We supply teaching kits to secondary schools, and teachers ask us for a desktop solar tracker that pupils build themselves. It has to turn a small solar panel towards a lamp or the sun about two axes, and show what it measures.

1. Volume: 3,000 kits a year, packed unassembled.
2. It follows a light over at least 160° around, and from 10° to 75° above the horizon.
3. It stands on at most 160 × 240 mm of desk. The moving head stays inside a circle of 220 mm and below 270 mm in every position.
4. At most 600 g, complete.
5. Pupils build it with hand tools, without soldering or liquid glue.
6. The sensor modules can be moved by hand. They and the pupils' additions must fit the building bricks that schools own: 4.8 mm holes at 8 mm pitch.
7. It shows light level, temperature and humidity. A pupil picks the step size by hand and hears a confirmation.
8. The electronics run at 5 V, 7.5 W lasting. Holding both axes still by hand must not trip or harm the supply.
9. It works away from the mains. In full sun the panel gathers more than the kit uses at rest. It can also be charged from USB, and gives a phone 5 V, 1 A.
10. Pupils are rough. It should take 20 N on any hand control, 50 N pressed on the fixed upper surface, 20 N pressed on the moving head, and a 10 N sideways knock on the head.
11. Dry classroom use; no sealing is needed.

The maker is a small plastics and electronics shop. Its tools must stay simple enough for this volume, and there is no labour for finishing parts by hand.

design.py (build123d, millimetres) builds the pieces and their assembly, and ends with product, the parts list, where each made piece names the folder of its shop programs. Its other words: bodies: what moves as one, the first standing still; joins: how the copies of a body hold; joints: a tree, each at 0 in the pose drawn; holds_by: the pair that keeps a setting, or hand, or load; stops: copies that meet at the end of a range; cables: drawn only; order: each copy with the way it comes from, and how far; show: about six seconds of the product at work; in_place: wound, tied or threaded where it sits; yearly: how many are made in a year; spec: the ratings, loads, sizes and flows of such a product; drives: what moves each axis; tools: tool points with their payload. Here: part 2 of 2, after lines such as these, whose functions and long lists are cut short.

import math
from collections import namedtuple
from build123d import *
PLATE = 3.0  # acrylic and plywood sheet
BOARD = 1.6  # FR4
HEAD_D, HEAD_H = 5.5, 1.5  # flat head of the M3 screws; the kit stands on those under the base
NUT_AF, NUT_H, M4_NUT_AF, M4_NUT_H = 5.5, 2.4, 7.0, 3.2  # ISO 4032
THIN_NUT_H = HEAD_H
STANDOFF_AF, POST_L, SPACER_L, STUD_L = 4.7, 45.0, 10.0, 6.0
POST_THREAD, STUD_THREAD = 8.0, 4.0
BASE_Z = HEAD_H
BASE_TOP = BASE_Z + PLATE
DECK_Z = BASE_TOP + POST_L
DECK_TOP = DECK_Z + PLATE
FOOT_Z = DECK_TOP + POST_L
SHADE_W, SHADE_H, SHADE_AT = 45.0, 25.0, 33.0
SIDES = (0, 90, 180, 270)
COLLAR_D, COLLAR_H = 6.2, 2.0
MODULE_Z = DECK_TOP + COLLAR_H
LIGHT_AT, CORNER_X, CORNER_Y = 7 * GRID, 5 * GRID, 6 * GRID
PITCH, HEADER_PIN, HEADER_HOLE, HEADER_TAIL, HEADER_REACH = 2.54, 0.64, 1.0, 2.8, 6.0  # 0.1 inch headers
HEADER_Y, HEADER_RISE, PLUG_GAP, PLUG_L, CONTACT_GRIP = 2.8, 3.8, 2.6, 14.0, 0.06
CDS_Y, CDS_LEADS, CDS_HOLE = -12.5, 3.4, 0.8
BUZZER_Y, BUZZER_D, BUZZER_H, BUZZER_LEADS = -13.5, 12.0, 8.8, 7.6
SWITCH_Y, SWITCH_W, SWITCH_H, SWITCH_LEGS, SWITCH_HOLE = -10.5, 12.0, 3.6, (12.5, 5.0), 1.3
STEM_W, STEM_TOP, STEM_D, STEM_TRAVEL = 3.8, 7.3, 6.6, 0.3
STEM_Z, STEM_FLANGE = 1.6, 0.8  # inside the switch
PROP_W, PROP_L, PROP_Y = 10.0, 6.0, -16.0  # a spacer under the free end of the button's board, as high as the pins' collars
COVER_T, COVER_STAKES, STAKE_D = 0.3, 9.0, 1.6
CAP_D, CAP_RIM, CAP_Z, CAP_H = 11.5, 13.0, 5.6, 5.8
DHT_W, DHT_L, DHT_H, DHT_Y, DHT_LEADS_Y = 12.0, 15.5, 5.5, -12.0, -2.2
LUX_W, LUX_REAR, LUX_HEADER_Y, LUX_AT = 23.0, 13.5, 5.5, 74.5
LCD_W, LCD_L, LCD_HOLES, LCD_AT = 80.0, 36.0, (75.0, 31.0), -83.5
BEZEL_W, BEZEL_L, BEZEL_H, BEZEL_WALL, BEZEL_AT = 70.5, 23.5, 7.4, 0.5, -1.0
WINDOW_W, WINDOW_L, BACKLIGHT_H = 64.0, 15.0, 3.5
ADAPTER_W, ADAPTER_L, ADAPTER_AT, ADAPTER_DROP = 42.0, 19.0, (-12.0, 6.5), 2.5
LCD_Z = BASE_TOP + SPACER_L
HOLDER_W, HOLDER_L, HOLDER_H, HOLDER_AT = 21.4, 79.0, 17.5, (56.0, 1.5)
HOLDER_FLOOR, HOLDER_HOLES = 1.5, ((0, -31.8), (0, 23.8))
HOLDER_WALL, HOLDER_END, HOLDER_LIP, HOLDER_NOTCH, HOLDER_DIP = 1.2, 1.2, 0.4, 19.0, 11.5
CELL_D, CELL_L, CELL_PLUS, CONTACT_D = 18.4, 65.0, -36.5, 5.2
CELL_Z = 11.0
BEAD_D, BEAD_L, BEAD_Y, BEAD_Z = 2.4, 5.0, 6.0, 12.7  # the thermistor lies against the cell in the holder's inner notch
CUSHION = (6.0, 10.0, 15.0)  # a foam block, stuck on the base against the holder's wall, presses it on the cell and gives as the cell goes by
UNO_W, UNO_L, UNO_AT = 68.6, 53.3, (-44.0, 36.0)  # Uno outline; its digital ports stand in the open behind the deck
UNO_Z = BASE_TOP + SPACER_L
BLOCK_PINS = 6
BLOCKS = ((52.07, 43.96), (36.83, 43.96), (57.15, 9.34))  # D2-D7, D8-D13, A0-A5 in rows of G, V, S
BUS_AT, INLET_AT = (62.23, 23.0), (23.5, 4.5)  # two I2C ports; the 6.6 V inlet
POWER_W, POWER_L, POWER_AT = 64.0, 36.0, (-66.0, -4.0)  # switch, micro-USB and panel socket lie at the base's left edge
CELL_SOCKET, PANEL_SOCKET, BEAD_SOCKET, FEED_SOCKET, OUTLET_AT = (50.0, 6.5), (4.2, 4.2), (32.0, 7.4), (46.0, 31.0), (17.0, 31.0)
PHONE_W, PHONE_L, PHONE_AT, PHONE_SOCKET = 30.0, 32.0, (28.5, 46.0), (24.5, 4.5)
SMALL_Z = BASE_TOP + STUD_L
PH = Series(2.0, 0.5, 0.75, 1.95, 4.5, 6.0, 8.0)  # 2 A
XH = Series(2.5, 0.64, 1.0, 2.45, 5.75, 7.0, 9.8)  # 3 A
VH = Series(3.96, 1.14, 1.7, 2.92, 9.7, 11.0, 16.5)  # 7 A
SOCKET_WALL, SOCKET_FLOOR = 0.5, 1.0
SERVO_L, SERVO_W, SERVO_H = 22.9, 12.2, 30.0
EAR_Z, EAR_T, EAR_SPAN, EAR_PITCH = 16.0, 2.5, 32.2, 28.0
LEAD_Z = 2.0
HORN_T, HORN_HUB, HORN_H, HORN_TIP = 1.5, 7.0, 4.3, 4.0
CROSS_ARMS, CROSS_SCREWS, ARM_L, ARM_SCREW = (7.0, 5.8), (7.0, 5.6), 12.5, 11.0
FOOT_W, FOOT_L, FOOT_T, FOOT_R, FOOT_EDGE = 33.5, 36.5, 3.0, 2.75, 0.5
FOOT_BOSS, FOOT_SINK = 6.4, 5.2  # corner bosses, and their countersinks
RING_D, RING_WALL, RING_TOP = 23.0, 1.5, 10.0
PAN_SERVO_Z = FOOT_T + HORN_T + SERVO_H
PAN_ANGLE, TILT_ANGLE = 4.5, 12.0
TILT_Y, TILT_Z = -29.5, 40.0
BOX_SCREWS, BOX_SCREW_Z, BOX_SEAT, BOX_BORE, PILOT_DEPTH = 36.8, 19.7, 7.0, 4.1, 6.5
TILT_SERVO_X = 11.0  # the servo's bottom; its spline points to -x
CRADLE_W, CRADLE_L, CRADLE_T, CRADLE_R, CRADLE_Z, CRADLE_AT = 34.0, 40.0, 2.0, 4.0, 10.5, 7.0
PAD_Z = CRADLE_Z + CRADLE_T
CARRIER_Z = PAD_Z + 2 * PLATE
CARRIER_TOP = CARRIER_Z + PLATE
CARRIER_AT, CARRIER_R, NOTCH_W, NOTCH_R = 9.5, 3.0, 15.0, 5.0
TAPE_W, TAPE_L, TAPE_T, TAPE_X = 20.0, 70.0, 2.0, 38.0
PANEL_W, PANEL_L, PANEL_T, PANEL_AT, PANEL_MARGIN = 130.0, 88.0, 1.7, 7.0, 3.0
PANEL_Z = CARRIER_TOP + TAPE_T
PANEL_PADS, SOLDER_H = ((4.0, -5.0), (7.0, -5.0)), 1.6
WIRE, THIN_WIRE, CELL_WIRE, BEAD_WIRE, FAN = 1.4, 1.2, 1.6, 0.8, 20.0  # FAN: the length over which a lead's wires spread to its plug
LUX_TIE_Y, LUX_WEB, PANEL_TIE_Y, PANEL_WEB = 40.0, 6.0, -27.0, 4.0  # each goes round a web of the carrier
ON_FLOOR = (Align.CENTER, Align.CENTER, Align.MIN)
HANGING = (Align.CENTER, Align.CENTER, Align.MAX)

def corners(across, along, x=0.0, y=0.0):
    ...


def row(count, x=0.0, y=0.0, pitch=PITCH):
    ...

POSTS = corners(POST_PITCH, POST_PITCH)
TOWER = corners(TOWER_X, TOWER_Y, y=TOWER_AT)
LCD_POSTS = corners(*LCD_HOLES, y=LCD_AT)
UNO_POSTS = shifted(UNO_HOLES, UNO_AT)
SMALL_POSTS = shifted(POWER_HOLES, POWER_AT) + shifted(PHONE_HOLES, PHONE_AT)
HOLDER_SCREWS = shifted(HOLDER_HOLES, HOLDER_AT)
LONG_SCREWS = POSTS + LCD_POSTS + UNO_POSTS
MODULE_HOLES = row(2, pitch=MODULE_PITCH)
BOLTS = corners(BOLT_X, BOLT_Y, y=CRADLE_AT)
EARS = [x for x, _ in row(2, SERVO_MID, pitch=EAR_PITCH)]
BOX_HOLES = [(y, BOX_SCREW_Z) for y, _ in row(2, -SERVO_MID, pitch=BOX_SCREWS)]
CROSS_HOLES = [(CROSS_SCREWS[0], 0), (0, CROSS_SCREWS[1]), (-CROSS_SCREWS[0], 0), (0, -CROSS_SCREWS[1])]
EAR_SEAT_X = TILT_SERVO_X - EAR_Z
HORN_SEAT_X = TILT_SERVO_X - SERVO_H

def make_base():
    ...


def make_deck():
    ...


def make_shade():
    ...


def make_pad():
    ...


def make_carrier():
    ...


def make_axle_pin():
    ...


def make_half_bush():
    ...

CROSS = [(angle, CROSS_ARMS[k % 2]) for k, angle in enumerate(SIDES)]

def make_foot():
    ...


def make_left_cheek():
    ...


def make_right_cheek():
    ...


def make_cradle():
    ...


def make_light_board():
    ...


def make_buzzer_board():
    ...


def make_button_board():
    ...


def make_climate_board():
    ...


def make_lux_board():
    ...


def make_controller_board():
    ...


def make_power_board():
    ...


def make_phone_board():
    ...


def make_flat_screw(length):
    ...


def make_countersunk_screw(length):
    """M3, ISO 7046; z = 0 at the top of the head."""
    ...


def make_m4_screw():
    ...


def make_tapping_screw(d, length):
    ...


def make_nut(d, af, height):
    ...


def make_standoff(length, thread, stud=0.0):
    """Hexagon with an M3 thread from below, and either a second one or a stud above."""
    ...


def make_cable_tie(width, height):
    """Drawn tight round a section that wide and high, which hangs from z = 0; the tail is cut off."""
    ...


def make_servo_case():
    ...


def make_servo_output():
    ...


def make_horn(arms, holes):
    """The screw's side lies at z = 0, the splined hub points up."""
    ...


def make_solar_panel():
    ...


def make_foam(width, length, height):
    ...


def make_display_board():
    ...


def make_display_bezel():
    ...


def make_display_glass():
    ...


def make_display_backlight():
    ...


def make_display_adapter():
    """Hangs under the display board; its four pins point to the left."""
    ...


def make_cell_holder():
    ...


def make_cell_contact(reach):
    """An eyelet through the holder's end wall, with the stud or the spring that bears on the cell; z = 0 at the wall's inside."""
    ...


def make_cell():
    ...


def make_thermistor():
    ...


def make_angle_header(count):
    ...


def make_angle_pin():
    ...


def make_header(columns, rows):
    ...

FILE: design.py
def make_plug(count):
    """Jumper socket housing: mouth at z = 0, wires at the top."""
    with BuildPart() as plug:
        Box(count * PITCH - 0.04, PITCH - 0.04, PLUG_L, align=ON_FLOOR)
        with Locations(*row(count)):
            Box(HEADER_PIN - CONTACT_GRIP, HEADER_PIN - CONTACT_GRIP, HEADER_REACH + 0.5, align=ON_FLOOR, mode=Mode.SUBTRACT)
        with Locations(*[(x, 0, HEADER_REACH) for x, _ in row(count)]):  # room for each wire and its crimp
            Box(WIRE + 0.3, WIRE + 0.3, PLUG_L, align=ON_FLOOR, mode=Mode.SUBTRACT)
        with Locations(*[(x, PITCH / 2, PLUG_L / 2) for x, _ in row(count)]):  # windows of the contacts' latches
            Box(1.5, 0.4, 2.5, mode=Mode.SUBTRACT)
    return plug.part


def make_jst_socket(series, count):
    width = (count - 1) * series.pitch + 2 * series.end
    with BuildPart() as socket:
        Box(width, series.depth, series.height, align=ON_FLOOR)
        with Locations((0, 0, SOCKET_FLOOR)):
            Box(width - 2 * SOCKET_WALL, series.depth - 2 * SOCKET_WALL, series.height, align=ON_FLOOR, mode=Mode.SUBTRACT)
            with Locations((0, -series.depth / 2)):  # keyway
                Box(1.2, 3 * SOCKET_WALL, series.height, align=ON_FLOOR, mode=Mode.SUBTRACT)
        with Locations(*[(x, 0, -HEADER_TAIL) for x, _ in row(count, pitch=series.pitch)]):
            Box(series.pin, series.pin, HEADER_TAIL + series.height - 1, align=ON_FLOOR)
    return socket.part


def make_jst_plug(series, count):
    width, height, contact = (count - 1) * series.pitch + 2 * series.end, series.top - SOCKET_FLOOR, series.pin - CONTACT_GRIP
    with BuildPart() as plug:
        with Locations((0, 0, SOCKET_FLOOR)):
            Box(width - 2 * SOCKET_WALL, series.depth - 2 * SOCKET_WALL, height, align=ON_FLOOR)
            with Locations((0, SOCKET_WALL - series.depth / 2)):  # key
                Box(1.0, 2 * SOCKET_WALL, height, align=ON_FLOOR)
            with Locations(*row(count, pitch=series.pitch)):
                Box(contact, contact, series.height - 1.5, align=ON_FLOOR, mode=Mode.SUBTRACT)
        with Locations((0, 0, series.top)):
            Box(width, series.depth, 1, align=HANGING)
    return plug.part


def make_photoresistor():
    stand, height = 1.0, 2.0
    with BuildPart() as cds:
        with BuildSketch(Plane.XY.offset(stand)):
            Circle(2.55)
            Rectangle(6, 4.3, mode=Mode.INTERSECT)
        extrude(amount=height)
        with Locations(*[(x, 0, stand) for x, _ in row(2, pitch=CDS_LEADS)]):
            Cylinder(CDS_HOLE / 2 - 0.05, stand + HEADER_TAIL, align=HANGING)
    return cds.part


def make_buzzer():
    with BuildPart() as buzzer:
        Cylinder(BUZZER_D / 2, BUZZER_H, align=ON_FLOOR)
        fillet(buzzer.edges().sort_by(Axis.Z)[-1], 0.5)
        with Locations((0, 0, BUZZER_H)):
            Cylinder(1.2, 2, align=HANGING, mode=Mode.SUBTRACT)
        with Locations(*row(2, pitch=BUZZER_LEADS)):
            Cylinder(0.35, HEADER_TAIL, align=HANGING)
    return buzzer.part


def make_switch_body():
    with BuildPart() as body:
        with BuildSketch():
            RectangleRounded(SWITCH_W, SWITCH_W, 0.6)
        extrude(amount=SWITCH_H)
        with Locations(*[(x, y, SWITCH_H) for x, y in corners(COVER_STAKES, COVER_STAKES)]):
            Cylinder(STAKE_D / 2, 2 * COVER_T, align=ON_FLOOR)
        with Locations(*[(x, y, 1.5) for x, y in corners(*SWITCH_LEGS)]):
            Box(0.6, 1.0, 1.5 + HEADER_TAIL, align=HANGING)
        with Locations((0, 0, STEM_Z - STEM_TRAVEL)):
            Box(STEM_D + 1.6, STEM_D + 1.6, STEM_FLANGE + STEM_TRAVEL, align=ON_FLOOR, mode=Mode.SUBTRACT)
            Cylinder(STEM_D / 2 + 0.05, SWITCH_H, align=ON_FLOOR, mode=Mode.SUBTRACT)
    return body.part


def make_switch_cover():
    with BuildPart() as cover:
        with BuildSketch(Plane.XY.offset(SWITCH_H)):
            RectangleRounded(SWITCH_W - 0.4, SWITCH_W - 0.4, 0.6)
            Circle(STEM_D / 2 + 0.2, mode=Mode.SUBTRACT)
            with Locations(*corners(COVER_STAKES, COVER_STAKES)):
                Circle(STAKE_D / 2, mode=Mode.SUBTRACT)
        extrude(amount=COVER_T)
    return cover.part


def make_switch_stem():
    with BuildPart() as stem:
        with Locations((0, 0, STEM_Z)):
            Box(STEM_D + 1.5, STEM_D + 1.5, STEM_FLANGE, align=ON_FLOOR)
            Cylinder(STEM_D / 2, SWITCH_H + 0.7 - STEM_Z, align=ON_FLOOR)
            Box(STEM_W, STEM_W, STEM_TOP - STEM_Z, align=ON_FLOOR)
    return stem.part


def make_button_cap():
    with BuildPart() as cap:
        Cylinder(CAP_D / 2, CAP_H, align=ON_FLOOR)
        fillet(cap.edges().sort_by(Axis.Z)[-1], 0.7)
        Cylinder(CAP_RIM / 2, 1.4, align=ON_FLOOR)
        Box(STEM_W - CONTACT_GRIP, STEM_W - CONTACT_GRIP, STEM_TOP - CAP_Z, align=ON_FLOOR, mode=Mode.SUBTRACT)
    return cap.part


def make_button_prop():
    with BuildPart() as prop:
        Box(PROP_W, PROP_L, COLLAR_H, align=ON_FLOOR)
    return prop.part


def make_climate_sensor():
    """DHT11, lying on its back, the leads bent down: VDD, DATA, NC, GND from +x."""
    vent, lead_y, lead_z = 1.1, DHT_LEADS_Y - DHT_Y, 2.0
    with BuildPart() as dht:
        Box(DHT_W, DHT_L, DHT_H, align=ON_FLOOR)
        fillet(dht.edges().filter_by(Axis.Z), 0.6)
        with Locations((0, 0, DHT_H)):
            with GridLocations(2.6, 3.0, 3, 4):
                Box(vent, vent, 1.5, align=HANGING, mode=Mode.SUBTRACT)
            with GridLocations(DHT_W, 3.0, 2, 4):
                Box(2 * vent, vent, 2.5, align=HANGING, mode=Mode.SUBTRACT)
            with Locations(*row(3, y=-DHT_L / 2, pitch=2.6)):
                Box(vent, 2 * vent, 2.5, align=HANGING, mode=Mode.SUBTRACT)
        with BuildSketch(*[Plane.YZ.offset(x) for x, _ in row(4)]):
            w = 0.25
            Polygon((0, lead_z - w), (lead_y - w, lead_z - w), (lead_y - w, -HEADER_TAIL), (lead_y + w, -HEADER_TAIL), (lead_y + w, lead_z + w), (0, lead_z + w), align=None)
        extrude(amount=w, both=True)
    return dht.part


# ---------------------------------------------------------------- Places

FLIP, TO_LEFT, TO_RIGHT, TO_REAR, TO_FRONT = Rot(180, 0, 0), Rot(0, -90, 0), Rot(0, 90, 0), Rot(-90, 0, 0), Rot(90, 0, 0)  # where a piece's z then points
ON_BOARD = Pos(0, 0, BOARD)
FOOT = Pos(0, 0, FOOT_Z)
PAN = FOOT * Rot(0, 0, PAN_ANGLE)
TILT_AXIS = PAN * Pos(0, TILT_Y, TILT_Z)
TILT = TILT_AXIS * Rot(TILT_ANGLE, 0, 0)
PAN_SERVO = Pos(0, 0, PAN_SERVO_Z) * Rot(0, 0, -90) * FLIP
TILT_SERVO = Plane((TILT_SERVO_X, 0, 0), x_dir=(0, 1, 0), z_dir=(-1, 0, 0)).location
ARM_HORN = TILT_AXIS * Plane.YZ.offset(HORN_SEAT_X - HORN_T).location
LIGHTS = [Rot(0, 0, angle + 180) * Pos(0, LIGHT_AT, MODULE_Z) for angle in SIDES]  # front, right, rear, left
BUZZER, BUTTON = Pos(-CORNER_X, -CORNER_Y, MODULE_Z), Pos(CORNER_X, -CORNER_Y, MODULE_Z)
CLIMATE = Pos(CORNER_X, CORNER_Y, MODULE_Z) * Rot(0, 0, 180)
MODULES = [*LIGHTS, BUZZER, BUTTON, CLIMATE]
LUX = TILT * Pos(0, LUX_AT, CARRIER_TOP)
MODULE_HEADER, LUX_HEADER = Pos(0, HEADER_Y, BOARD), Pos(0, LUX_HEADER_Y, BOARD)
ON_ANGLE_HEADER = Pos(0, PLUG_GAP, HEADER_RISE) * TO_REAR
MODULE_PLUGS = [place * MODULE_HEADER * ON_ANGLE_HEADER for place in MODULES]
LUX_PLUG = LUX * LUX_HEADER * ON_ANGLE_HEADER
SWITCH = BUTTON * Pos(0, SWITCH_Y, BOARD)
LCD = Pos(0, LCD_AT, LCD_Z)
BEZEL = LCD * Pos(0, BEZEL_AT, BOARD)
ADAPTER = LCD * Pos(*ADAPTER_AT)
LCD_PLUG = ADAPTER * Plane((-ADAPTER_W / 2, 0, -ADAPTER_DROP - BOARD - PITCH / 2), x_dir=(0, 1, 0), z_dir=(-1, 0, 0)).location
HOLDER = Pos(*HOLDER_AT, BASE_TOP)
HOLDER_INSIDE = HOLDER_L / 2 - HOLDER_END
UNO, POWER, PHONE = Pos(*UNO_AT, UNO_Z), Pos(*POWER_AT, SMALL_Z), Pos(*PHONE_AT, SMALL_Z)
VH_SOCKET = POWER * Pos(*CELL_SOCKET, BOARD)
PH_SOCKETS = [POWER * Pos(*at, BOARD) for at in (PANEL_SOCKET, BEAD_SOCKET)]
FEED_SOCKETS = [POWER * Pos(*FEED_SOCKET, BOARD), PHONE * Pos(*PHONE_SOCKET, BOARD)]
SUPPLY_SOCKETS = [POWER * Pos(*OUTLET_AT, BOARD), UNO * Pos(*INLET_AT, BOARD)]
BEAD = HOLDER * Pos(-(CELL_D + BEAD_D) / 2, BEAD_Y, BEAD_Z)
PANEL_TIE_W = PANEL_WEB + 2 * THIN_WIRE
BUS_PLUGS = [UNO * Pos(BUS_AT[0], y, BOARD + PITCH) for y, _ in row(2, BUS_AT[1])]  # display, lux sensor


def port_block(name):
    return 2 if name[0] == "A" else (int(name[1:]) - 2) // BLOCK_PINS


def port(name):
    """The place of the plug on a digital or analogue port; its signal contact lies toward the board's edge."""
    number, (x, y) = int(name[1:]), BLOCKS[port_block(name)]
    column = number if name[0] == "A" else BLOCK_PINS - 1 - (number - 2) % BLOCK_PINS
    return UNO * Pos(*row(BLOCK_PINS, x, y)[column], BOARD + PITCH) * Rot(0, 0, 90 if name[0] == "A" else -90)


PORTS = ("A1", "A3", "A2", "A0", "D6", "D2", "D7", "D9", "D10")  # the seven modules, pan servo, tilt servo


# ---------------------------------------------------------------- Leads


def spot(place, x=0.0, y=0.0, z=0.0):
    return (place * Pos(x, y, z)).position


def way(place, x, y, z):
    return (spot(place, x, y, z) - place.position).normalized()


def end(body, place, height=PLUG_L, pitch=PITCH, depth=PLUG_L - HEADER_REACH):
    """Where a lead leaves a plug or a case: body, middle, way out, direction of the row of wires, their pitch, and how deep they reach in."""
    return body, spot(place, z=height), way(place, 0, 0, 1), way(place, 1, 0, 0), pitch, depth


def lead(colours, d, first, stations, last):
    """A flat lead as one cable a wire. stations: (x, y, z), with a direction and a body after it where they are needed."""
    points = [first[1], *[Vector(s[:3]) for s in stations], last[1]]
    given = [next((Vector(v).normalized() for v in s[3:] if isinstance(v, tuple)), None) for s in stations]
    bodies = [first[0], *[s[-1] if isinstance(s[-1], str) else "frame" for s in stations], last[0]]
    ways = [first[2], *[g or ((b - a).normalized() + (c - b).normalized()).normalized() for g, a, b, c in zip(given, points, points[1:], points[2:])], -last[2]]
    sides, runs = [first[3]], [0.0]
    for a, b, before, after in zip(points, points[1:], ways, ways[1:]):  # the row of wires is carried along without twist
        side = sides[-1]
        for old, new in ((before, (b - a).normalized()), ((b - a).normalized(), after)):
            side = side - (old + new) * (side.dot(new) / (1 + old.dot(new)))
        sides.append(side.normalized())
        runs.append(runs[-1] + (b - a).length)
    twist = math.atan2(sides[-1].cross(last[3]).dot(ways[-1]), sides[-1].dot(last[3]))  # what the far plug asks for is spread over the free length
    tied = max((r for r, body in zip(runs, bodies) if body == "tilt"), default=0)
    turns = [twist * max(0, r - tied) / (runs[-1] - tied) for r in runs]
    sides = [s * math.cos(t) + w.cross(s) * math.sin(t) for s, w, t in zip(sides, ways, turns)]
    pitches = [d + max((first[4] - d) * max(0, 1 - r / FAN), (last[4] - d) * max(0, 1 - (runs[-1] - r) / FAN)) for r in runs]
    route = list(zip(bodies, points, sides, ways, pitches))
    if first[5]:
        route.insert(0, (first[0], first[1] - first[2] * first[5], *route[0][2:]))
    if last[5]:
        route.append((last[0], last[1] - last[2] * last[5], *route[-1][2:]))
    return [{"d": d, "finish": f"{colour} plastic", "through": [[body, [round(c, 2) for c in p + s * (k * pitch)], [round(c, 3) for c in w]] for body, p, s, w, pitch in route]}
            for colour, (k, _) in zip(colours, row(len(colours), pitch=1))]


RED, BLACK, YELLOW, ORANGE, BROWN, GREEN, BLUE = "#d8382e", "#1c1c1e", "#ecc91f", "#f09a1a", "#5a3324", "#19a58c", "#6f7fc8"
JUMPER, SERVO_LEAD, BUS_LEAD = (YELLOW, RED, BLACK), (ORANGE, RED, BROWN), (BLUE, GREEN, RED, BLACK)
DOWN, UP = (0, 0, -1), (0, 0, 1)
DUCT_Z = DECK_Z - 8  # the level at which the display's lead runs in under the deck


def through_deck(x, y):
    return x, y, DECK_Z + PLATE / 2, DOWN


def on_tilt(x, y, z):
    return *spot(TILT, x, y, z), "tilt"


def on_socket(place, series):
    return end("frame", place, series.top, series.pitch, 0)


def leads():
    ports = [end("frame", port(name)) for name in PORTS]
    plugs = [end("frame", place) for place in MODULE_PLUGS]
    servo_exit = Pos(-SERVO_W / 2, 0, LEAD_Z) * Plane((0, 0, 0), x_dir=(0, 1, 0), z_dir=(-1, 0, 0)).location
    pads = TILT * Pos((PANEL_PADS[0][0] + PANEL_PADS[1][0]) / 2, PANEL_PADS[0][1], PANEL_Z - SOLDER_H / 2) * TO_FRONT
    plus_wire, minus_wire = HOLDER * Pos(7.5, -HOLDER_L / 2, 3) * TO_FRONT, HOLDER * Pos(-7.5, HOLDER_L / 2, 3) * TO_REAR
    cell_poles = [on_socket(VH_SOCKET * Pos(x, 0), VH) for x, _ in row(2, pitch=VH.pitch)]
    forward = tuple(way(TILT, 0, -1, 0))
    lux_tie = (*spot(TILT, 0, LUX_TIE_Y, CARRIER_Z - WIRE / 2), forward, "tilt")
    panel_tie = (*spot(TILT, NOTCH_W / 2 - THIN_WIRE, PANEL_TIE_Y, CARRIER_Z + PLATE / 2), forward, "tilt")
    # Below their ties the head's leads hang free and slide through the deck; loops under it give what pan and tilt draw out
    return [
        *lead(JUMPER, WIRE, plugs[0], [(5, -84, 55), (14, -82, 47), (29, -72, 39.5), (41, -52, 35), (36, -16, 36), (17, 24, 37), (10.5, 38, 39.5)], ports[0]),
        *lead(JUMPER, WIRE, plugs[1], [(83.5, -4, 54), (79, -9.5, 45), (69, -13, 39), (56, -14, 33), (42, 2, 38), (24, 38, 42)], ports[1]),
        *lead(JUMPER, WIRE, plugs[2], [(-5, 81, 58), (-5, 83, 52), (8, 80, 49.5), (23, 71, 46), (27, 56, 43), (17, 47.5, 42)], ports[2]),
        *lead(JUMPER, WIRE, plugs[3], [(-80, 1, 53), (-73, 4, 43.5), (-50, 22, 42), (-24, 42, 45), (-2, 45.5, 45)], ports[3]),
        *lead(JUMPER, WIRE, plugs[4], [(-38.5, -24.5, 63), (-31, -26, 66), (-22, -21, 65), (-13, -10, 61), through_deck(-7, -7), (-6, 6, 39), (-4, 40, 37), (2, 60, 39), (4, 73, 43)], ports[4]),
        *lead(JUMPER, WIRE, plugs[5], [(39, -23, 63.5), (34, -24, 71.5), (22.5, -21.5, 74), (11, -14, 66), through_deck(4, -12), (10, -2, 42), (20, 24, 45), (19, 52, 46), (14.5, 73, 42)], ports[5]),
        *lead(JUMPER, WIRE, plugs[6], [(38.5, 24.5, 62.5), (31, 26, 65), (23, 19, 65), (16, 2, 62), through_deck(7, -4), (5, 8, 42), (3, 34, 37), (-2, 58, 44), (0.5, 73, 44)], ports[6]),
        *lead(SERVO_LEAD, THIN_WIRE, end("pan", PAN * PAN_SERVO * servo_exit, 0, THIN_WIRE, 0),
              [(0, 16.5, 127, "pan"), (0.5, 24, 113, "pan"), (2.5, 21, 96), (2.5, 16.5, 77.5), through_deck(1.5, -0.5),
               (-6, 12, 44), (-20, 30, 38), (-22, 54, 41), (-10, 74, 45)], ports[7]),
        *lead(SERVO_LEAD, THIN_WIRE, end("tilt", TILT * TILT_SERVO * servo_exit, 0, THIN_WIRE, 0),
              [(16, -37, 131, "tilt"), (19.5, -28, 126, "pan"), (18, -12, 119, "pan"), (13.5, 7, 108, "pan"), (9, 17, 98), (8, 12, 74), through_deck(2, -5),
               (2, 6, 38), (-5, 30, 31.5), (-10, 56, 37), (-9, 72, 39)], ports[8]),
        *lead(BUS_LEAD, WIRE, end("tilt", LUX_PLUG),
              [on_tilt(0, 103, 19), on_tilt(0, 95, 10), on_tilt(0, 72, 10), on_tilt(0, 50, 16), lux_tie, on_tilt(0, 31, 13.5), (0, 18, 141, "pan"), (1, 42, 120), (4, 43, 92), (0, 27, 83), (-3, 11.5, 75),
               through_deck(-4, -3.5), (-1, -2, 32), (20, 12, 24), (34, 32, 32), (33, 54, 37), (23, 61, 39)], end("frame", BUS_PLUGS[1])),
        *lead(BUS_LEAD, WIRE, end("frame", LCD_PLUG),
              [(-53.5, -75.5, 14), (-51.5, -71.5, 25.5), (-50.5, -66, 37), (-46, -50, DUCT_Z), (-30, -16, 42), (-16, 24, 31), (-2, 50, 30), (12, 55, 39)], end("frame", BUS_PLUGS[0])),
        *lead((RED, BLACK), THIN_WIRE, end("tilt", pads, 2, PANEL_PADS[1][0] - PANEL_PADS[0][0], 0),
              [(*spot(TILT, 5.5, -16, PANEL_Z - SOLDER_H / 2), forward, "tilt"), panel_tie, on_tilt(6, -32, 14.5), on_tilt(6.5, -29, 2), (2.5, -46, 117, "pan"), (-2, -35, 99), (-4, -26, 83), (-4, -19, 70), through_deck(-3, -13),
               (2, -24, 36), (4, -42, 27), (-8, -50, 25), (-24, -50, 27), (-40, -36, 32), (-56, -10, 32)], on_socket(PH_SOCKETS[0], PH)),
        *lead((RED,), CELL_WIRE, end("frame", plus_wire, 0, depth=0), [(67, -43.5, 10), (71.5, -36.5, 19), (69, -38, 32), (60, -26, 44), (36, -19, 40), (10, -15, 35), (-14, -5, 41)], cell_poles[0]),
        *lead((BLACK,), CELL_WIRE, end("frame", minus_wire, 0, depth=0),
              [(43, 45.5, 7, (-1, 0, 0)), (34, 36, 6.5), (12, -18, 6), (-24, -44, 6.5), (-43, -58, 8), (-49, -56, 20), (-42, -42, 24), (-22, -20, 30), (-13.5, -2, 34)], cell_poles[1]),
        *lead((BLACK, BLACK), BEAD_WIRE, end("frame", BEAD * TO_FRONT, BEAD_L / 2, BEAD_WIRE, 0), [(41, -1, 17), (14, -8, 19), (-20, -8, 24), (-32, -1, 27)], on_socket(PH_SOCKETS[1], PH)),
        *lead((RED, BLACK), WIRE, on_socket(FEED_SOCKETS[0], XH), [(-14, 24, 25), (10, 24, 23), (40, 42, 28), (50, 48, 29)], on_socket(FEED_SOCKETS[1], XH)),
        *lead(JUMPER, WIRE, on_socket(SUPPLY_SOCKETS[0], XH), [(-45, 30, 31), (-34, 35, 35), (-24, 39, 34)], on_socket(SUPPLY_SOCKETS[1], XH)),
    ]


if __name__ == "__main__":
    m3x6, m3x8, m3x14, m4x8 = make_flat_screw(6), make_flat_screw(8), make_flat_screw(14), make_m4_screw()
    m3_nut, m4_nut = make_nut(3, NUT_AF, NUT_H), make_nut(4, M4_NUT_AF, M4_NUT_H)
    sunk_screw, foot_screw = make_countersunk_screw(6), make_countersunk_screw(8)
    thin_nut, horn_screw = make_nut(3, NUT_AF, THIN_NUT_H), make_tapping_screw(1.2, 4)
    spline_screw, ear_screw, cheek_screw = make_tapping_screw(2, 6), make_tapping_screw(2, 8), make_tapping_screw(2, 12)
    post, spacer, stud_spacer = make_standoff(POST_L, POST_THREAD), make_standoff(SPACER_L, SPACER_L / 2), make_standoff(STUD_L, STUD_THREAD, STUD_L)
    shade, pad, pin, bush, tape = make_shade(), make_pad(), make_axle_pin(), make_half_bush(), make_foam(TAPE_W, TAPE_L, TAPE_T)
    light_board, photoresistor = make_light_board(), make_photoresistor()
    angle_header, angle_pin, header_block = make_angle_header(3), make_angle_pin(), make_header(BLOCK_PINS, 3)
    plug_3, plug_4, ph_socket, ph_plug = make_plug(3), make_plug(4), make_jst_socket(PH, 2), make_jst_plug(PH, 2)
    feed_socket, feed_plug, supply_socket, supply_plug = make_jst_socket(XH, 2), make_jst_plug(XH, 2), make_jst_socket(XH, 3), make_jst_plug(XH, 3)
    servo_case, servo_output = make_servo_case(), make_servo_output()
    pin_places = [place * Pos(*at) for place in MODULES for at in MODULE_HOLES]
    assembly = Compound(children=[
        Pos(0, 0, BASE_Z) * make_base(),  # Base-1
        *[Pos(*at, BASE_TOP) * post for at in POSTS],  # Post
        *[Pos(*at, DECK_TOP) * post for at in TOWER],  # Post
        *[Pos(*at, BASE_TOP) * spacer for at in LCD_POSTS + UNO_POSTS],  # Standoff
        *[Pos(*at, BASE_TOP) * stud_spacer for at in SMALL_POSTS],  # Stud standoff
        *[Pos(*at, BASE_Z) * FLIP * m3x8 for at in LONG_SCREWS],  # Screw M3x8
        *[Pos(*at, DECK_Z) * FLIP * m3x8 for at in TOWER],  # Screw M3x8
        *[Pos(*at, DECK_TOP) * m3x8 for at in POSTS],  # Screw M3x8
        *[Pos(*at, FOOT_Z + FOOT_T + (HEAD_D - FOOT_SINK) / 2) * foot_screw for at in TOWER],  # Foot screw
        *[Pos(*at, LCD_Z + BOARD) * m3x6 for at in LCD_POSTS + UNO_POSTS],  # Screw M3x6
        *[Pos(*at, BASE_Z) * FLIP * m3x6 for at in SMALL_POSTS],  # Screw M3x6
        *[Pos(*at, BASE_TOP + HOLDER_FLOOR) * sunk_screw for at in HOLDER_SCREWS],  # Holder screw
        *[Pos(*at, BASE_Z - THIN_NUT_H) * thin_nut for at in HOLDER_SCREWS],  # Thin nut M3
        *[Pos(*at, SMALL_Z + BOARD) * m3_nut for at in SMALL_POSTS],  # Nut M3
        *[TILT * Pos(*at, CRADLE_Z - NUT_H) * Rot(0, 0, 30) * m3_nut for at in BOLTS],  # Nut M3
        HOLDER * make_cell_holder(),  # Cell holder-1
        HOLDER * Pos(0, -HOLDER_INSIDE, CELL_Z) * TO_REAR * make_cell_contact(HOLDER_INSIDE + CELL_PLUS),  # Plus contact-1
        HOLDER * Pos(0, HOLDER_INSIDE, CELL_Z) * TO_FRONT * make_cell_contact(HOLDER_INSIDE - CELL_PLUS - CELL_L),  # Minus spring contact-1
        HOLDER * Pos(0, CELL_PLUS + CELL_L, CELL_Z) * TO_FRONT * make_cell(),  # Cell-1
        BEAD * make_thermistor(),  # Thermistor-1
        HOLDER * Pos(-(HOLDER_W + CUSHION[0]) / 2, BEAD_Y + (CUSHION[1] - BEAD_L) / 2) * make_foam(*CUSHION),  # Foam block-1
        LCD * make_display_board(),  # Display board-1
        BEZEL * make_display_bezel(),  # Display bezel-1
        BEZEL * make_display_backlight(),  # Display backlight-1
        BEZEL * Pos(0, 0, BACKLIGHT_H) * make_display_glass(),  # Display glass-1
        ADAPTER * make_display_adapter(),  # Display adapter-1
        UNO * make_controller_board(),  # Controller board-1
        *[UNO * Pos(*at, BOARD) * header_block for at in BLOCKS],  # Port header
        UNO * Pos(*BUS_AT, BOARD) * make_header(4, 2),  # Bus header-1
        POWER * make_power_board(),  # Power board-1
        PHONE * make_phone_board(),  # Phone board-1
        VH_SOCKET * make_jst_socket(VH, 2),  # VH socket-1
        VH_SOCKET * make_jst_plug(VH, 2),  # VH plug-1
        *[place * ph_socket for place in PH_SOCKETS],  # PH socket
        *[place * ph_plug for place in PH_SOCKETS],  # PH plug
        *[place * feed_socket for place in FEED_SOCKETS],  # XH socket 2-pin
        *[place * feed_plug for place in FEED_SOCKETS],  # XH plug 2-pin
        *[place * supply_socket for place in SUPPLY_SOCKETS],  # XH socket 3-pin
        *[place * supply_plug for place in SUPPLY_SOCKETS],  # XH plug 3-pin
        Pos(0, 0, DECK_Z) * make_deck(),  # Deck-1
        *[Rot(0, 0, angle) * Pos(0, PLATE / 2 - SHADE_AT, DECK_TOP) * TO_FRONT * shade for angle in SIDES],  # Shade
        *[place * Pos(0, 0, -COLLAR_H) * pin for place in pin_places],  # Axle pin
        *[place * ON_BOARD * bush for place in pin_places],  # Half bush
        *[place * light_board for place in LIGHTS],  # Light board
        *[place * Pos(0, CDS_Y, BOARD) * photoresistor for place in LIGHTS],  # Photoresistor
        BUZZER * make_buzzer_board(),  # Buzzer board-1
        BUZZER * Pos(0, BUZZER_Y, BOARD) * make_buzzer(),  # Buzzer-1
        BUTTON * make_button_board(),  # Button board-1
        SWITCH * make_switch_body(),  # Switch body-1
        SWITCH * make_switch_cover(),  # Switch cover-1
        SWITCH * make_switch_stem(),  # Switch stem-1
        SWITCH * Pos(0, 0, CAP_Z) * make_button_cap(),  # Button cap-1
        BUTTON * Pos(0, PROP_Y, -COLLAR_H) * make_button_prop(),  # Button prop-1
        CLIMATE * make_climate_board(),  # Climate board-1
        CLIMATE * Pos(0, DHT_Y, BOARD) * make_climate_sensor(),  # Climate sensor-1
        *[place * MODULE_HEADER * angle_header for place in MODULES],  # Module header
        *[place * MODULE_HEADER * Pos(*at) * angle_pin for place in MODULES for at in row(3)],  # Module header pin
        *[place * plug_3 for place in [*MODULE_PLUGS, *map(port, PORTS)]],  # Plug 3-pin
        *[place * plug_4 for place in [*BUS_PLUGS, LCD_PLUG, LUX_PLUG]],  # Plug 4-pin
        FOOT * make_foot(),  # Foot-1
        FOOT * Pos(0, 0, FOOT_T) * make_horn(CROSS, CROSS_HOLES),  # Cross horn-1
        *[FOOT * Pos(*at, FOOT_T + HORN_T) * horn_screw for at in CROSS_HOLES],  # Horn screw
        FOOT * Pos(0, 0, FOOT_T) * FLIP * spline_screw,  # Spline screw-1
        FOOT * PAN_SERVO * servo_output,  # Servo output-1
        PAN * PAN_SERVO * servo_case,  # Servo case-1
        PAN * make_left_cheek(),  # Left cheek-1
        PAN * make_right_cheek(),  # Right cheek-1
        *[PAN * Pos(BOX_SEAT, *at) * TO_RIGHT * cheek_screw for at in BOX_HOLES],  # Cheek screw
        ARM_HORN * make_horn([(0, ARM_L)], row(5, ARM_SCREW - 2, pitch=2)),  # Arm horn-1
        ARM_HORN * Pos(ARM_SCREW, 0) * FLIP * horn_screw,  # Horn screw-5
        ARM_HORN * FLIP * spline_screw,  # Spline screw-2
        TILT_AXIS * TILT_SERVO * servo_output,  # Servo output-2
        TILT * TILT_SERVO * servo_case,  # Servo case-2
        *[TILT * Pos(EAR_SEAT_X - EAR_T, y, 0) * TO_LEFT * ear_screw for y in EARS],  # Ear screw
        TILT * make_cradle(),  # Cradle-1
        *[TILT * Pos(0, CRADLE_AT, PAD_Z + k * PLATE) * pad for k in range(2)],  # Pad
        TILT * Pos(0, 0, CARRIER_Z) * make_carrier(),  # Carrier-1
        *[TILT * Pos(*at, CARRIER_TOP) * m3x14 for at in BOLTS],  # Screw M3x14
        *[TILT * Pos(*at, CARRIER_TOP) * tape for at in row(2, y=PANEL_AT, pitch=2 * TAPE_X)],  # Foam tape
        TILT * Pos(0, 0, PANEL_Z) * make_solar_panel(),  # Solar panel-1
        TILT * Pos(0, LUX_TIE_Y, CARRIER_TOP) * make_cable_tie(LUX_WEB, PLATE + WIRE),  # Lux lead tie-1
        TILT * Pos(NOTCH_W / 2 + PANEL_WEB - PANEL_TIE_W / 2, PANEL_TIE_Y, CARRIER_TOP) * make_cable_tie(PANEL_TIE_W, PLATE),  # Panel lead tie-1
        LUX * make_lux_board(),  # Lux board-1
        LUX * LUX_HEADER * make_angle_header(4),  # Lux header-1
        *[LUX * LUX_HEADER * Pos(*at) * angle_pin for at in row(4)],  # Lux header pin
        *[LUX * Pos(*at, BOARD) * m4x8 for at in MODULE_HOLES],  # Screw M4x8
        *[LUX * Pos(*at, -PLATE - M4_NUT_H) * m4_nut for at in MODULE_HOLES],  # Nut M4
    ])


def copies(name, first, last=None):
    """Copies first to last of a piece; with one number, copies 1 to that number."""
    return [f"{name}-{k}" for k in (range(first, last + 1) if last else range(1, first + 1))]


def header_pins(module):
    return copies("Module header pin", 3 * module - 2, 3 * module)


def put(names, source, travel=30):
    return {"put": [names] if isinstance(names, str) else names, "from": [round(c, 4) for c in source], "travel": travel}


def fitted(group, base, *parts):
    """A board, with its through-hole parts put in from above."""
    return {"group": group, "steps": [{"put": [base]}, *[put(p, UP) if not isinstance(p, dict) else p for p in parts]]}


def made(folder, material, finish):
    return {"folder": folder, "material": material, "finish": finish}


def bought(name, material, finish, grams, *threads):
    return {"bought": name, "material": material, "finish": finish, "grams": grams, **({"threads": list(threads)} if threads else {})}


def m3(male, start, stop):
    return {"male": male, "d": 3, "pitch": 0.5, "from": [0, 0, start], "to": [0, 0, stop]}


def flat_screw(length, grams):
    return bought(f"M3x{length} flat-head screw, cross recess", "steel", "nickel", grams, m3(True, 0, -length))


SERVO = "SG90 9 g micro servo, 4.8 to 6 V, 0.127 N m, 180 deg"
DISPLAY = "1602 LCD display module with I2C adapter, 5 V"
CELL_HOLDER = "18650 cell holder with spring contact and 18 AWG leads"
HEADER_3, HEADER_4 = "pin header 1 x 3, 2.54, right angle", "pin header 1 x 4, 2.54, right angle"
TACT_SWITCH = "12 x 12 tactile push switch with return spring, 12 V 50 mA"
ACRYLIC, MOULDED, MASK, PLUG_BLACK = "#141416 plastic", "#1e1e21 plastic", "#1a1a1c plastic", "#2a2a2d plastic"
HEADER_YELLOW = "#e6c21e plastic"

HEAD_RIGHT, HEAD_LEFT, PANEL_UP, PANEL_DOWN = way(PAN, 1, 0, 0), way(PAN, -1, 0, 0), way(TILT, 0, 0, 1), way(TILT, 0, 0, -1)
MODULE_BOARDS = [*copies("Light board", 4), "Buzzer board-1", "Button board-1", "Climate board-1"]
MODULE_PARTS = [*copies("Photoresistor", 4), "Buzzer-1", "Switch body-1", "Climate sensor-1"]
SWITCH_STEPS = [["Switch body-1", "Switch cover-1", "Switch stem-1"], "Button cap-1", put("Button prop-1", DOWN, 10)]
POWER_SOCKETS = ["VH socket-1", *copies("PH socket", 2), "XH socket 2-pin-1", "XH socket 3-pin-1"]
JST_SOCKETS = [*POWER_SOCKETS, "XH socket 2-pin-2", "XH socket 3-pin-2"]
JST_PLUGS = [name.replace("socket", "plug") for name in JST_SOCKETS]
TIES = ["Lux lead tie-1", "Panel lead tie-1"]

product = {
    "name": "Two-axis solar tracker kit",
    "yearly": 3000,
    "pieces": {
        "Base": made("base", "acrylic", ACRYLIC),
        "Deck": made("deck", "acrylic", ACRYLIC),
        "Carrier": made("carrier", "acrylic", ACRYLIC),
        "Pad": made("pad", "acrylic", ACRYLIC),
        "Shade": made("shade", "plywood", "#e2cfb2 plywood"),
        "Foot": made("foot", "ABS", MOULDED),
        "Left cheek": made("left_cheek", "ABS", MOULDED),
        "Right cheek": made("right_cheek", "ABS", MOULDED),
        "Cradle": made("cradle", "ABS", MOULDED),
        "Axle pin": made("axle_pin", "ABS", "#1668c4 plastic"),
        "Half bush": made("half_bush", "ABS", "#f2d030 plastic"),
        "Light board": made("light_board", "FR4", MASK),
        "Buzzer board": made("buzzer_board", "FR4", MASK),
        "Button board": made("button_board", "FR4", MASK),
        "Climate board": made("climate_board", "FR4", MASK),
        "Lux board": made("lux_board", "FR4", MASK),
        "Controller board": made("controller_board", "FR4", MASK),
        "Power board": made("power_board", "FR4", MASK),
        "Phone board": made("phone_board", "FR4", MASK),
        "Servo case": bought(SERVO, "PC", "#1f48b0 plastic", 8.6),  # translucent, with motor, gears and board inside
        "Servo output": bought(SERVO, "acetal (POM)", "white plastic", 0.4),
        "Cross horn": bought("servo horn, cross, trimmed, 20-tooth spline", "PA6", "white plastic", 0.3),
        "Arm horn": bought("servo horn, single arm, 20-tooth spline", "PA6", "white plastic", 0.2),
        "Solar panel": bought("solar panel 130 x 88, 5.5 V 1.5 W, with leads", "FR4", "#4b4b52 plastic", 36),  # silicon cells laminated on FR4
        "Foam tape": bought("double-sided foam tape 20 x 70 x 2", "foam", "black foam", 0.4),
        "Display board": bought(DISPLAY, "FR4", "#14935a paint", 9),
        "Display bezel": bought(DISPLAY, "steel", "black paint", 6),
        "Display glass": bought(DISPLAY, "glass", "#1c46c0 paint", 11),
        "Display backlight": bought(DISPLAY, "acrylic", "white plastic", 5),
        "Display adapter": bought(DISPLAY, "FR4", MASK, 5),
        "Cell holder": bought(CELL_HOLDER, "PP", "#2a2a2d plastic", 7),
        "Plus contact": bought(CELL_HOLDER, "steel", "nickel", 0.4),
        "Minus spring contact": bought(CELL_HOLDER, "spring steel", "nickel", 0.4),
        "Cell": {"bought": "CELL 18650", "finish": "#c3302f plastic", "grams": 45},
        "Thermistor": bought("NTC thermistor 10 kilohm, epoxy bead with leads", "ceramic", "black plastic", 0.2),
        "Foam block": bought("self-adhesive foam block 6 x 10 x 15", "foam", "black foam", 0.1),
        "Photoresistor": bought("GL5516 photoresistor, 5 to 10 kilohm, in sets of four matched to 10%", "ceramic", "#a9776a plastic", 0.2),
        "Buzzer": bought("passive magnetic buzzer 12 mm, 5 V 42 ohm", "PBT-GF30", "#1b1b1d plastic", 1.6),
        "Switch body": bought(TACT_SWITCH, "PA6", "#1b1b1d plastic", 1.1),
        "Switch cover": bought(TACT_SWITCH, "stainless steel 304", "stainless steel", 0.2),
        "Switch stem": bought(TACT_SWITCH, "acetal (POM)", "#e0a820 plastic", 0.2),
        "Button cap": bought("round cap for a 12 x 12 tactile switch", "ABS", "#f6dc4a plastic", 0.5),
        "Button prop": bought("self-adhesive nylon spacer 10 x 6 x 2", "PA6", "black plastic", 0.1),
        "Climate sensor": bought("DHT11 temperature and humidity sensor, 5 V", "ABS", "#2a9fd0 plastic", 0.9),
        "Module header": bought(HEADER_3, "PBT-GF30", HEADER_YELLOW, 0.07),
        "Module header pin": bought(HEADER_3, "brass", "nickel", 0.05),
        "Lux header": bought(HEADER_4, "PBT-GF30", HEADER_YELLOW, 0.1),
        "Lux header pin": bought(HEADER_4, "brass", "nickel", 0.05),
        "Port header": bought("pin header 3 x 6, 2.54, straight", "PBT-GF30", HEADER_YELLOW, 1.0),
        "Bus header": bought("pin header 2 x 4, 2.54, straight", "PBT-GF30", HEADER_YELLOW, 0.5),
        "Plug 3-pin": bought("jumper lead plug 1 x 3, 2.54, 3 A", "PA6", PLUG_BLACK, 0.4),
        "Plug 4-pin": bought("jumper lead plug 1 x 4, 2.54, 3 A", "PA6", PLUG_BLACK, 0.5),
        "PH socket": bought("JST PH socket B2B-PH-K, 2 A", "PA6", "white plastic", 0.15),
        "PH plug": bought("JST PH plug PHR-2, 2 A", "PA6", "white plastic", 0.15),
        "XH socket 2-pin": bought("JST XH socket B2B-XH-A, 3 A", "PA6", "white plastic", 0.25),
        "XH plug 2-pin": bought("JST XH plug XHP-2, 3 A", "PA6", "white plastic", 0.25),
        "XH socket 3-pin": bought("JST XH socket B3B-XH-A, 3 A", "PA6", "white plastic", 0.35),
        "XH plug 3-pin": bought("JST XH plug XHP-3, 3 A", "PA6", "white plastic", 0.35),
        "VH socket": bought("JST VH socket B2P-VH-FB-B, 7 A", "PA6", "white plastic", 0.9),
        "VH plug": bought("JST VH plug VHR-2N, 7 A", "PA6", "white plastic", 0.9),
        "Lux lead tie": bought("cable tie 2.5 x 100", "PA6", "black plastic", 0.1),
        "Panel lead tie": bought("cable tie 2.5 x 100", "PA6", "black plastic", 0.1),
        "Post": bought("hexagon standoff M3 x 45, female", "brass", "brass", 6.3, m3(False, 0, POST_THREAD), m3(False, POST_L, POST_L - POST_THREAD)),
        "Standoff": bought("hexagon standoff M3 x 10, female", "brass", "brass", 1.1, m3(False, 0, SPACER_L)),
        "Stud standoff": bought("hexagon standoff M3 x 6 + 6, male-female", "brass", "brass", 1.0, m3(False, 0, STUD_THREAD), m3(True, STUD_L, 2 * STUD_L)),
        "Screw M3x6": flat_screw(6, 0.5),
        "Screw M3x8": flat_screw(8, 0.6),
        "Screw M3x14": flat_screw(14, 0.85),
        "Screw M4x8": bought("M4x8 round-head screw, cross recess", "steel", "nickel", 1.2, {"male": True, "d": 4, "pitch": 0.7, "from": [0, 0, 0], "to": [0, 0, -8]}),
        "Nut M3": {"bought": "ISO4032 M3", "finish": "nickel"},
        "Nut M4": {"bought": "ISO4032 M4", "finish": "nickel"},
        "Thin nut M3": {"bought": "ISO4035 M3", "finish": "nickel"},
        "Holder screw": bought("M3x6 countersunk screw, cross recess", "steel", "nickel", 0.35, m3(True, -HOLDER_FLOOR, -6)),
        "Foot screw": bought("M3x8 countersunk screw, cross recess", "steel", "nickel", 0.45, m3(True, -HEAD_H, -8)),
        "Horn screw": {"bought": "TAPPING 1.2x4"},
        "Spline screw": {"bought": "TAPPING 2x6"},
        "Ear screw": {"bought": "TAPPING 2x8"},
        "Cheek screw": {"bought": "TAPPING 2x12"},
    },
    "bodies": {
        "frame": ["Base-1"],
        "pan": ["Servo case-1", "Left cheek-1", "Right cheek-1", *copies("Cheek screw", 2), "Arm horn-1", "Horn screw-5", "Spline screw-2", "Servo output-2"],
        "tilt": ["Servo case-2", *copies("Ear screw", 2), "Cradle-1", *copies("Nut M3", 5, 8), *copies("Pad", 2), "Carrier-1", *copies("Screw M3x14", 4), *copies("Foam tape", 2),
                 "Solar panel-1", "Lux board-1", "Lux header-1", *copies("Lux header pin", 4), "Plug 4-pin-4", *copies("Screw M4x8", 2), *copies("Nut M4", 2), *TIES],
        "button": ["Switch stem-1", "Button cap-1"],
    },
    "joins": [
        *[[name, "Deck-1", "press"] for name in copies("Shade", 4) + copies("Axle pin", 14)],  # the pins' rings also catch under the deck
        *[[a, b, "press"] for a, b in zip(copies("Half bush", 14), copies("Axle pin", 14))],
        *[[a, b, "solder"] for a, b in zip(MODULE_PARTS, MODULE_BOARDS)],
        *[[a, b, "solder"] for k, b in enumerate(MODULE_BOARDS, 1) for a in header_pins(k)],
        *[[a, "Controller board-1", "solder"] for a in [*copies("Port header", 3), "Bus header-1", "XH socket 3-pin-2"]],
        *[[a, "Power board-1", "solder"] for a in POWER_SOCKETS],
        ["XH socket 2-pin-2", "Phone board-1", "solder"],
        *[[a, "Lux board-1", "solder"] for a in copies("Lux header pin", 4)],
        *[[a, b, "press"] for k, a in enumerate(copies("Plug 3-pin", 7), 1) for b in header_pins(k)],
        *[[a, b, "press"] for a, b in zip(copies("Plug 3-pin", 8, 16), [f"Port header-{port_block(p) + 1}" for p in PORTS])],
        *[[a, b, "press"] for a, b in zip(copies("Plug 4-pin", 3), ["Bus header-1", "Bus header-1", "Display adapter-1"])],
        *[["Plug 4-pin-4", b, "press"] for b in copies("Lux header pin", 4)],
        *[[a, b, "press"] for a, b in zip(JST_PLUGS, JST_SOCKETS)],
        ["Button cap-1", "Switch stem-1", "press"],  # it clicks over the stem's head
        ["Button prop-1", "Button board-1", "glue"],  # its own adhesive; it only rests on the deck
        ["Cell-1", "Cell holder-1", "snap"],
        *[["Foam block-1", b, "glue"] for b in ("Base-1", "Thermistor-1")],
        *[[a, "Carrier-1", "tie"] for a in TIES],
        *[[a, b, "glue"] for a in copies("Foam tape", 2) for b in ("Carrier-1", "Solar panel-1")],  # the tape's own adhesive
    ],
    "joints": [
        {"name": "pan", "type": "hinge", "on": "frame", "moves": "pan", "at": [0, 0, FOOT_Z + RING_TOP], "axis": [0, 0, 1], "range": [-90 - PAN_ANGLE, 90 - PAN_ANGLE]},
        # 5 to 90 degrees from level: the tracking program's range, of the servo's 180
        {"name": "tilt", "type": "hinge", "on": "pan", "moves": "tilt", "at": list(TILT.position), "axis": list(HEAD_RIGHT), "range": [5 - TILT_ANGLE, 90 - TILT_ANGLE]},
        {"name": "button", "type": "slide", "on": "frame", "moves": "button", "at": list(spot(SWITCH, z=SWITCH_H)), "axis": [0, 0, 1], "range": [-STEM_TRAVEL, 0],
         "holds_by": ["Switch stem-1", "Switch body-1"]},  # nothing latches: the switch's own dome spring brings it back
    ],
    "stops": [{"joint": "button", "at": at, "between": ["Switch stem-1", "Switch body-1"]} for at in (-STEM_TRAVEL, 0)],
    "drives": [  # peak: the stall torque at 4.8 V; rated: half of it, an estimate
        {"joint": "pan", "by": ["Servo output-1", "Servo case-1"], "rated": 0.064, "peak": 0.127, "speed": 500, "brake": False},
        {"joint": "tilt", "by": ["Servo output-2", "Servo case-2"], "rated": 0.064, "peak": 0.127, "speed": 500, "brake": False},
    ],
    "tools": [{"on": "Solar panel-1", "at": list(spot(TILT, 0, PANEL_AT, PANEL_Z + PANEL_T)), "payload_kg": 0}],
    # Rails
    #   charge  solar panel (5.5 V, 0.27 A, 2 A plug) or micro-USB (5 V, 1 A) -> charger on the power board; the thermistor on the cell stops it when hot or cold
    #   cell    3.7 V: 18650 cell -> 18 AWG leads -> 7 A plug -> 6.3 A fuse, reverse block, protection (8 A) and main switch on the power board
    #           0.2 A at rest between steps, 0.9 A with both servos running, 3.2 A with both stalled or starting; the phone board adds 1.6 A
    #           all at once 4.8 A, and 5.9 A from an empty cell at 3.0 V
    #   6.6 V   2 A: step-up with a 7 A switch on the power board -> three-core lead with keyed 3 A plugs -> 2 A fuse on the controller; 1.6 A with both servos stalled
    #   5 V     2 A: step-down on the controller -> the V row of the digital ports, and through the 5 V / 3.3 V selector to the analogue and I2C ports
    #           2 x 0.85 A for stalled servos and 0.2 A for processor, display, sensors and buzzer; the kit's lasting rating is 1.5 A
    #   phone   5.1 V, 1 A: main switch -> pair with keyed 3 A plugs -> step-up on the phone board -> 1.5 A resettable fuse -> USB-A
    #   The main switch stops the servos, unless the controller's own USB socket or jack feeds it; there is no stop button
    # Loads and inputs
    #   pan servo D9, tilt servo D10: their own three-core leads; driver and potentiometer are inside, and there is no brake
    #   light sensors left A0, front A1, rear A2, right A3; button D2, buzzer D6, climate sensor D7: three-core jumper leads
    #   display and lux sensor: four-core leads to the two I2C ports; half the cell voltage reaches ADC6 on the supply lead
    "cables": leads(),
    "order": [
        {"put": ["Base-1"]},
        put(copies("Post", 4) + copies("Standoff", 7) + copies("Stud standoff", 4), UP),
        put(copies("Screw M3x8", 11) + copies("Screw M3x6", 8, 11), DOWN, 10),
        put(["Cell holder-1", "Plus contact-1", "Minus spring contact-1"], UP),
        put(copies("Holder screw", 2), UP),
        put(copies("Thin nut M3", 2), DOWN, 10),
        *[put(name, UP, 20) for name in ("Foam block-1", "Thermistor-1")],
        {"group": "display", "steps": [{"put": ["Display board-1", "Display bezel-1", "Display backlight-1", "Display glass-1", "Display adapter-1"]}, put("Plug 4-pin-3", (-1, 0, 0))]},
        put("@display", UP),
        fitted("controller", "Controller board-1", "Port header-1", ["Port header-2", "Port header-3", "Bus header-1", "XH socket 3-pin-2"]),
        fitted("power", "Power board-1", POWER_SOCKETS),
        fitted("phone", "Phone board-1", "XH socket 2-pin-2"),
        *[put(group, UP) for group in ("@controller", "@power", "@phone")],
        put(copies("Screw M3x6", 7) + copies("Nut M3", 4), UP, 10),
        # Leads that don't pass the deck's hole are plugged to the boards now: cell, thermistor, supply, phone board, display and the four light sensors
        put([name for name in JST_PLUGS if name != "PH plug-1"], UP),
        *[put(name, UP) for name in ["Plug 4-pin-1", *copies("Plug 3-pin", 8, 11)]],
        *[fitted(f"module {k}", plate, [f"Module header-{k}", *header_pins(k)], *(SWITCH_STEPS if part == "Switch body-1" else [part]))
          for k, (plate, part) in enumerate(zip(MODULE_BOARDS, MODULE_PARTS), 1)],
        {"group": "deck", "steps": [
            {"put": ["Deck-1"]},
            put(copies("Post", 5, 8), UP),
            put(copies("Screw M3x8", 12, 15), DOWN, 10),
            put(copies("Axle pin", 14), UP, 10),
            *[put(f"@module {k}", UP) for k in range(1, 8)],
            put(copies("Half bush", 14), UP, 10),
            put(copies("Shade", 4), UP),
        ]},
        put("@deck", UP),
        put(copies("Screw M3x8", 16, 19), UP, 10),
        *[{"put": [f"Plug 3-pin-{k}"], "path": [list(way(place, 0, 1, 0) * 10), [0, 0, 30]]} for k, place in enumerate(MODULES, 1)],
        {"group": "foot", "steps": [
            {"put": ["Foot-1"]},
            put("Cross horn-1", UP),
            put(copies("Horn screw", 4), UP, 10),
            put(["Servo case-1", "Servo output-1"], UP),
            put("Spline screw-1", DOWN, 10),
        ]},
        put("@foot", UP),
        put(copies("Foot screw", 4), UP, 10),
        {"group": "cradle", "steps": [
            {"put": ["Cradle-1"]},
            put(copies("Nut M3", 5, 8), PANEL_DOWN, 20),
            put(["Servo case-2", "Servo output-2"], PANEL_DOWN),
            put(copies("Ear screw", 2), HEAD_LEFT, 20),
        ]},
        {"group": "left cheek", "steps": [
            {"put": ["Left cheek-1"]},
            put("Arm horn-1", HEAD_LEFT, 10),
            put("Horn screw-5", HEAD_LEFT, 10),
            put("@cradle", HEAD_RIGHT, 40),
            put("Spline screw-2", HEAD_LEFT, 10),
        ]},
        put("@left cheek", HEAD_LEFT, 40),
        put("Right cheek-1", HEAD_RIGHT),
        put(copies("Cheek screw", 2), HEAD_RIGHT, 20),
        fitted("lux", "Lux board-1", put(["Lux header-1", *copies("Lux header pin", 4)], PANEL_UP), put("Plug 4-pin-4", way(TILT, 0, 1, 0), 10)),
        *[put(name, PANEL_UP) for name in ("Pad-1", "Pad-2", "Carrier-1", copies("Screw M3x14", 4), "@lux", copies("Screw M4x8", 2))],
        put(copies("Nut M4", 2), PANEL_DOWN, 10),
        {"put": ["Lux lead tie-1"], "in_place": "tied"},
        put(copies("Foam tape", 2), PANEL_UP, 10),
        put("Solar panel-1", PANEL_UP),
        {"put": ["Panel lead tie-1"], "in_place": "tied"},
        # The other leads go down the deck's hole, plug first: the lux sensor's to its port under the deck's rear edge, the panel's to its socket at the left edge,
        # and those of buzzer, button, climate sensor and servos to ports in the open behind the deck
        {"put": ["Plug 4-pin-2"], "path": [[0, 0, 8], [0, 40, 0]]},
        {"put": ["PH plug-1"], "path": [[0, 0, 8], [-20, 0, 0]]},
        *[put(name, UP) for name in copies("Plug 3-pin", 12, 16)],
        {"put": ["Cell-1"], "path": [[0, 0, HOLDER_H], [40, 0, 0]]},  # last, from the side under the deck; it is changed the same way
    ],
    "show": [
        {"move": {"button": -STEM_TRAVEL}, "seconds": 0.2},
        {"move": {"button": 0}, "seconds": 0.2},
        {"move": {"pan": -80, "tilt": 60}, "seconds": 1.4},
        {"move": {"pan": 0, "tilt": 20}, "seconds": 1.5},
        {"move": {"pan": 75, "tilt": 60}, "seconds": 1.5},
        {"move": {"pan": 0, "tilt": 0}, "seconds": 1.2},
    ],
    "spec": {
        "grams": 495,
        "volts": 5, "watts": 7.5, "ip": 0,  # an open kit for the desk
        "loads": [  # estimates: a finger on the button, a hand on the deck and on the head, a knock from each side; then each servo's stall
            {"on": "Button cap-1", "newtons": 20, "way": [0, 0, -1]},
            {"on": "Deck-1", "newtons": 50, "way": [0, 0, -1]},
            {"on": "Cradle-1", "newtons": 20, "way": [0, 0, -1]},
            {"on": "Cradle-1", "newtons": 10, "way": [1, 0, 0]},
            {"on": "Cradle-1", "newtons": 10, "way": [-1, 0, 0]},
            {"joint": "pan", "newton_metres": 0.127},
            {"joint": "tilt", "newton_metres": 0.127},
        ],
    },
}
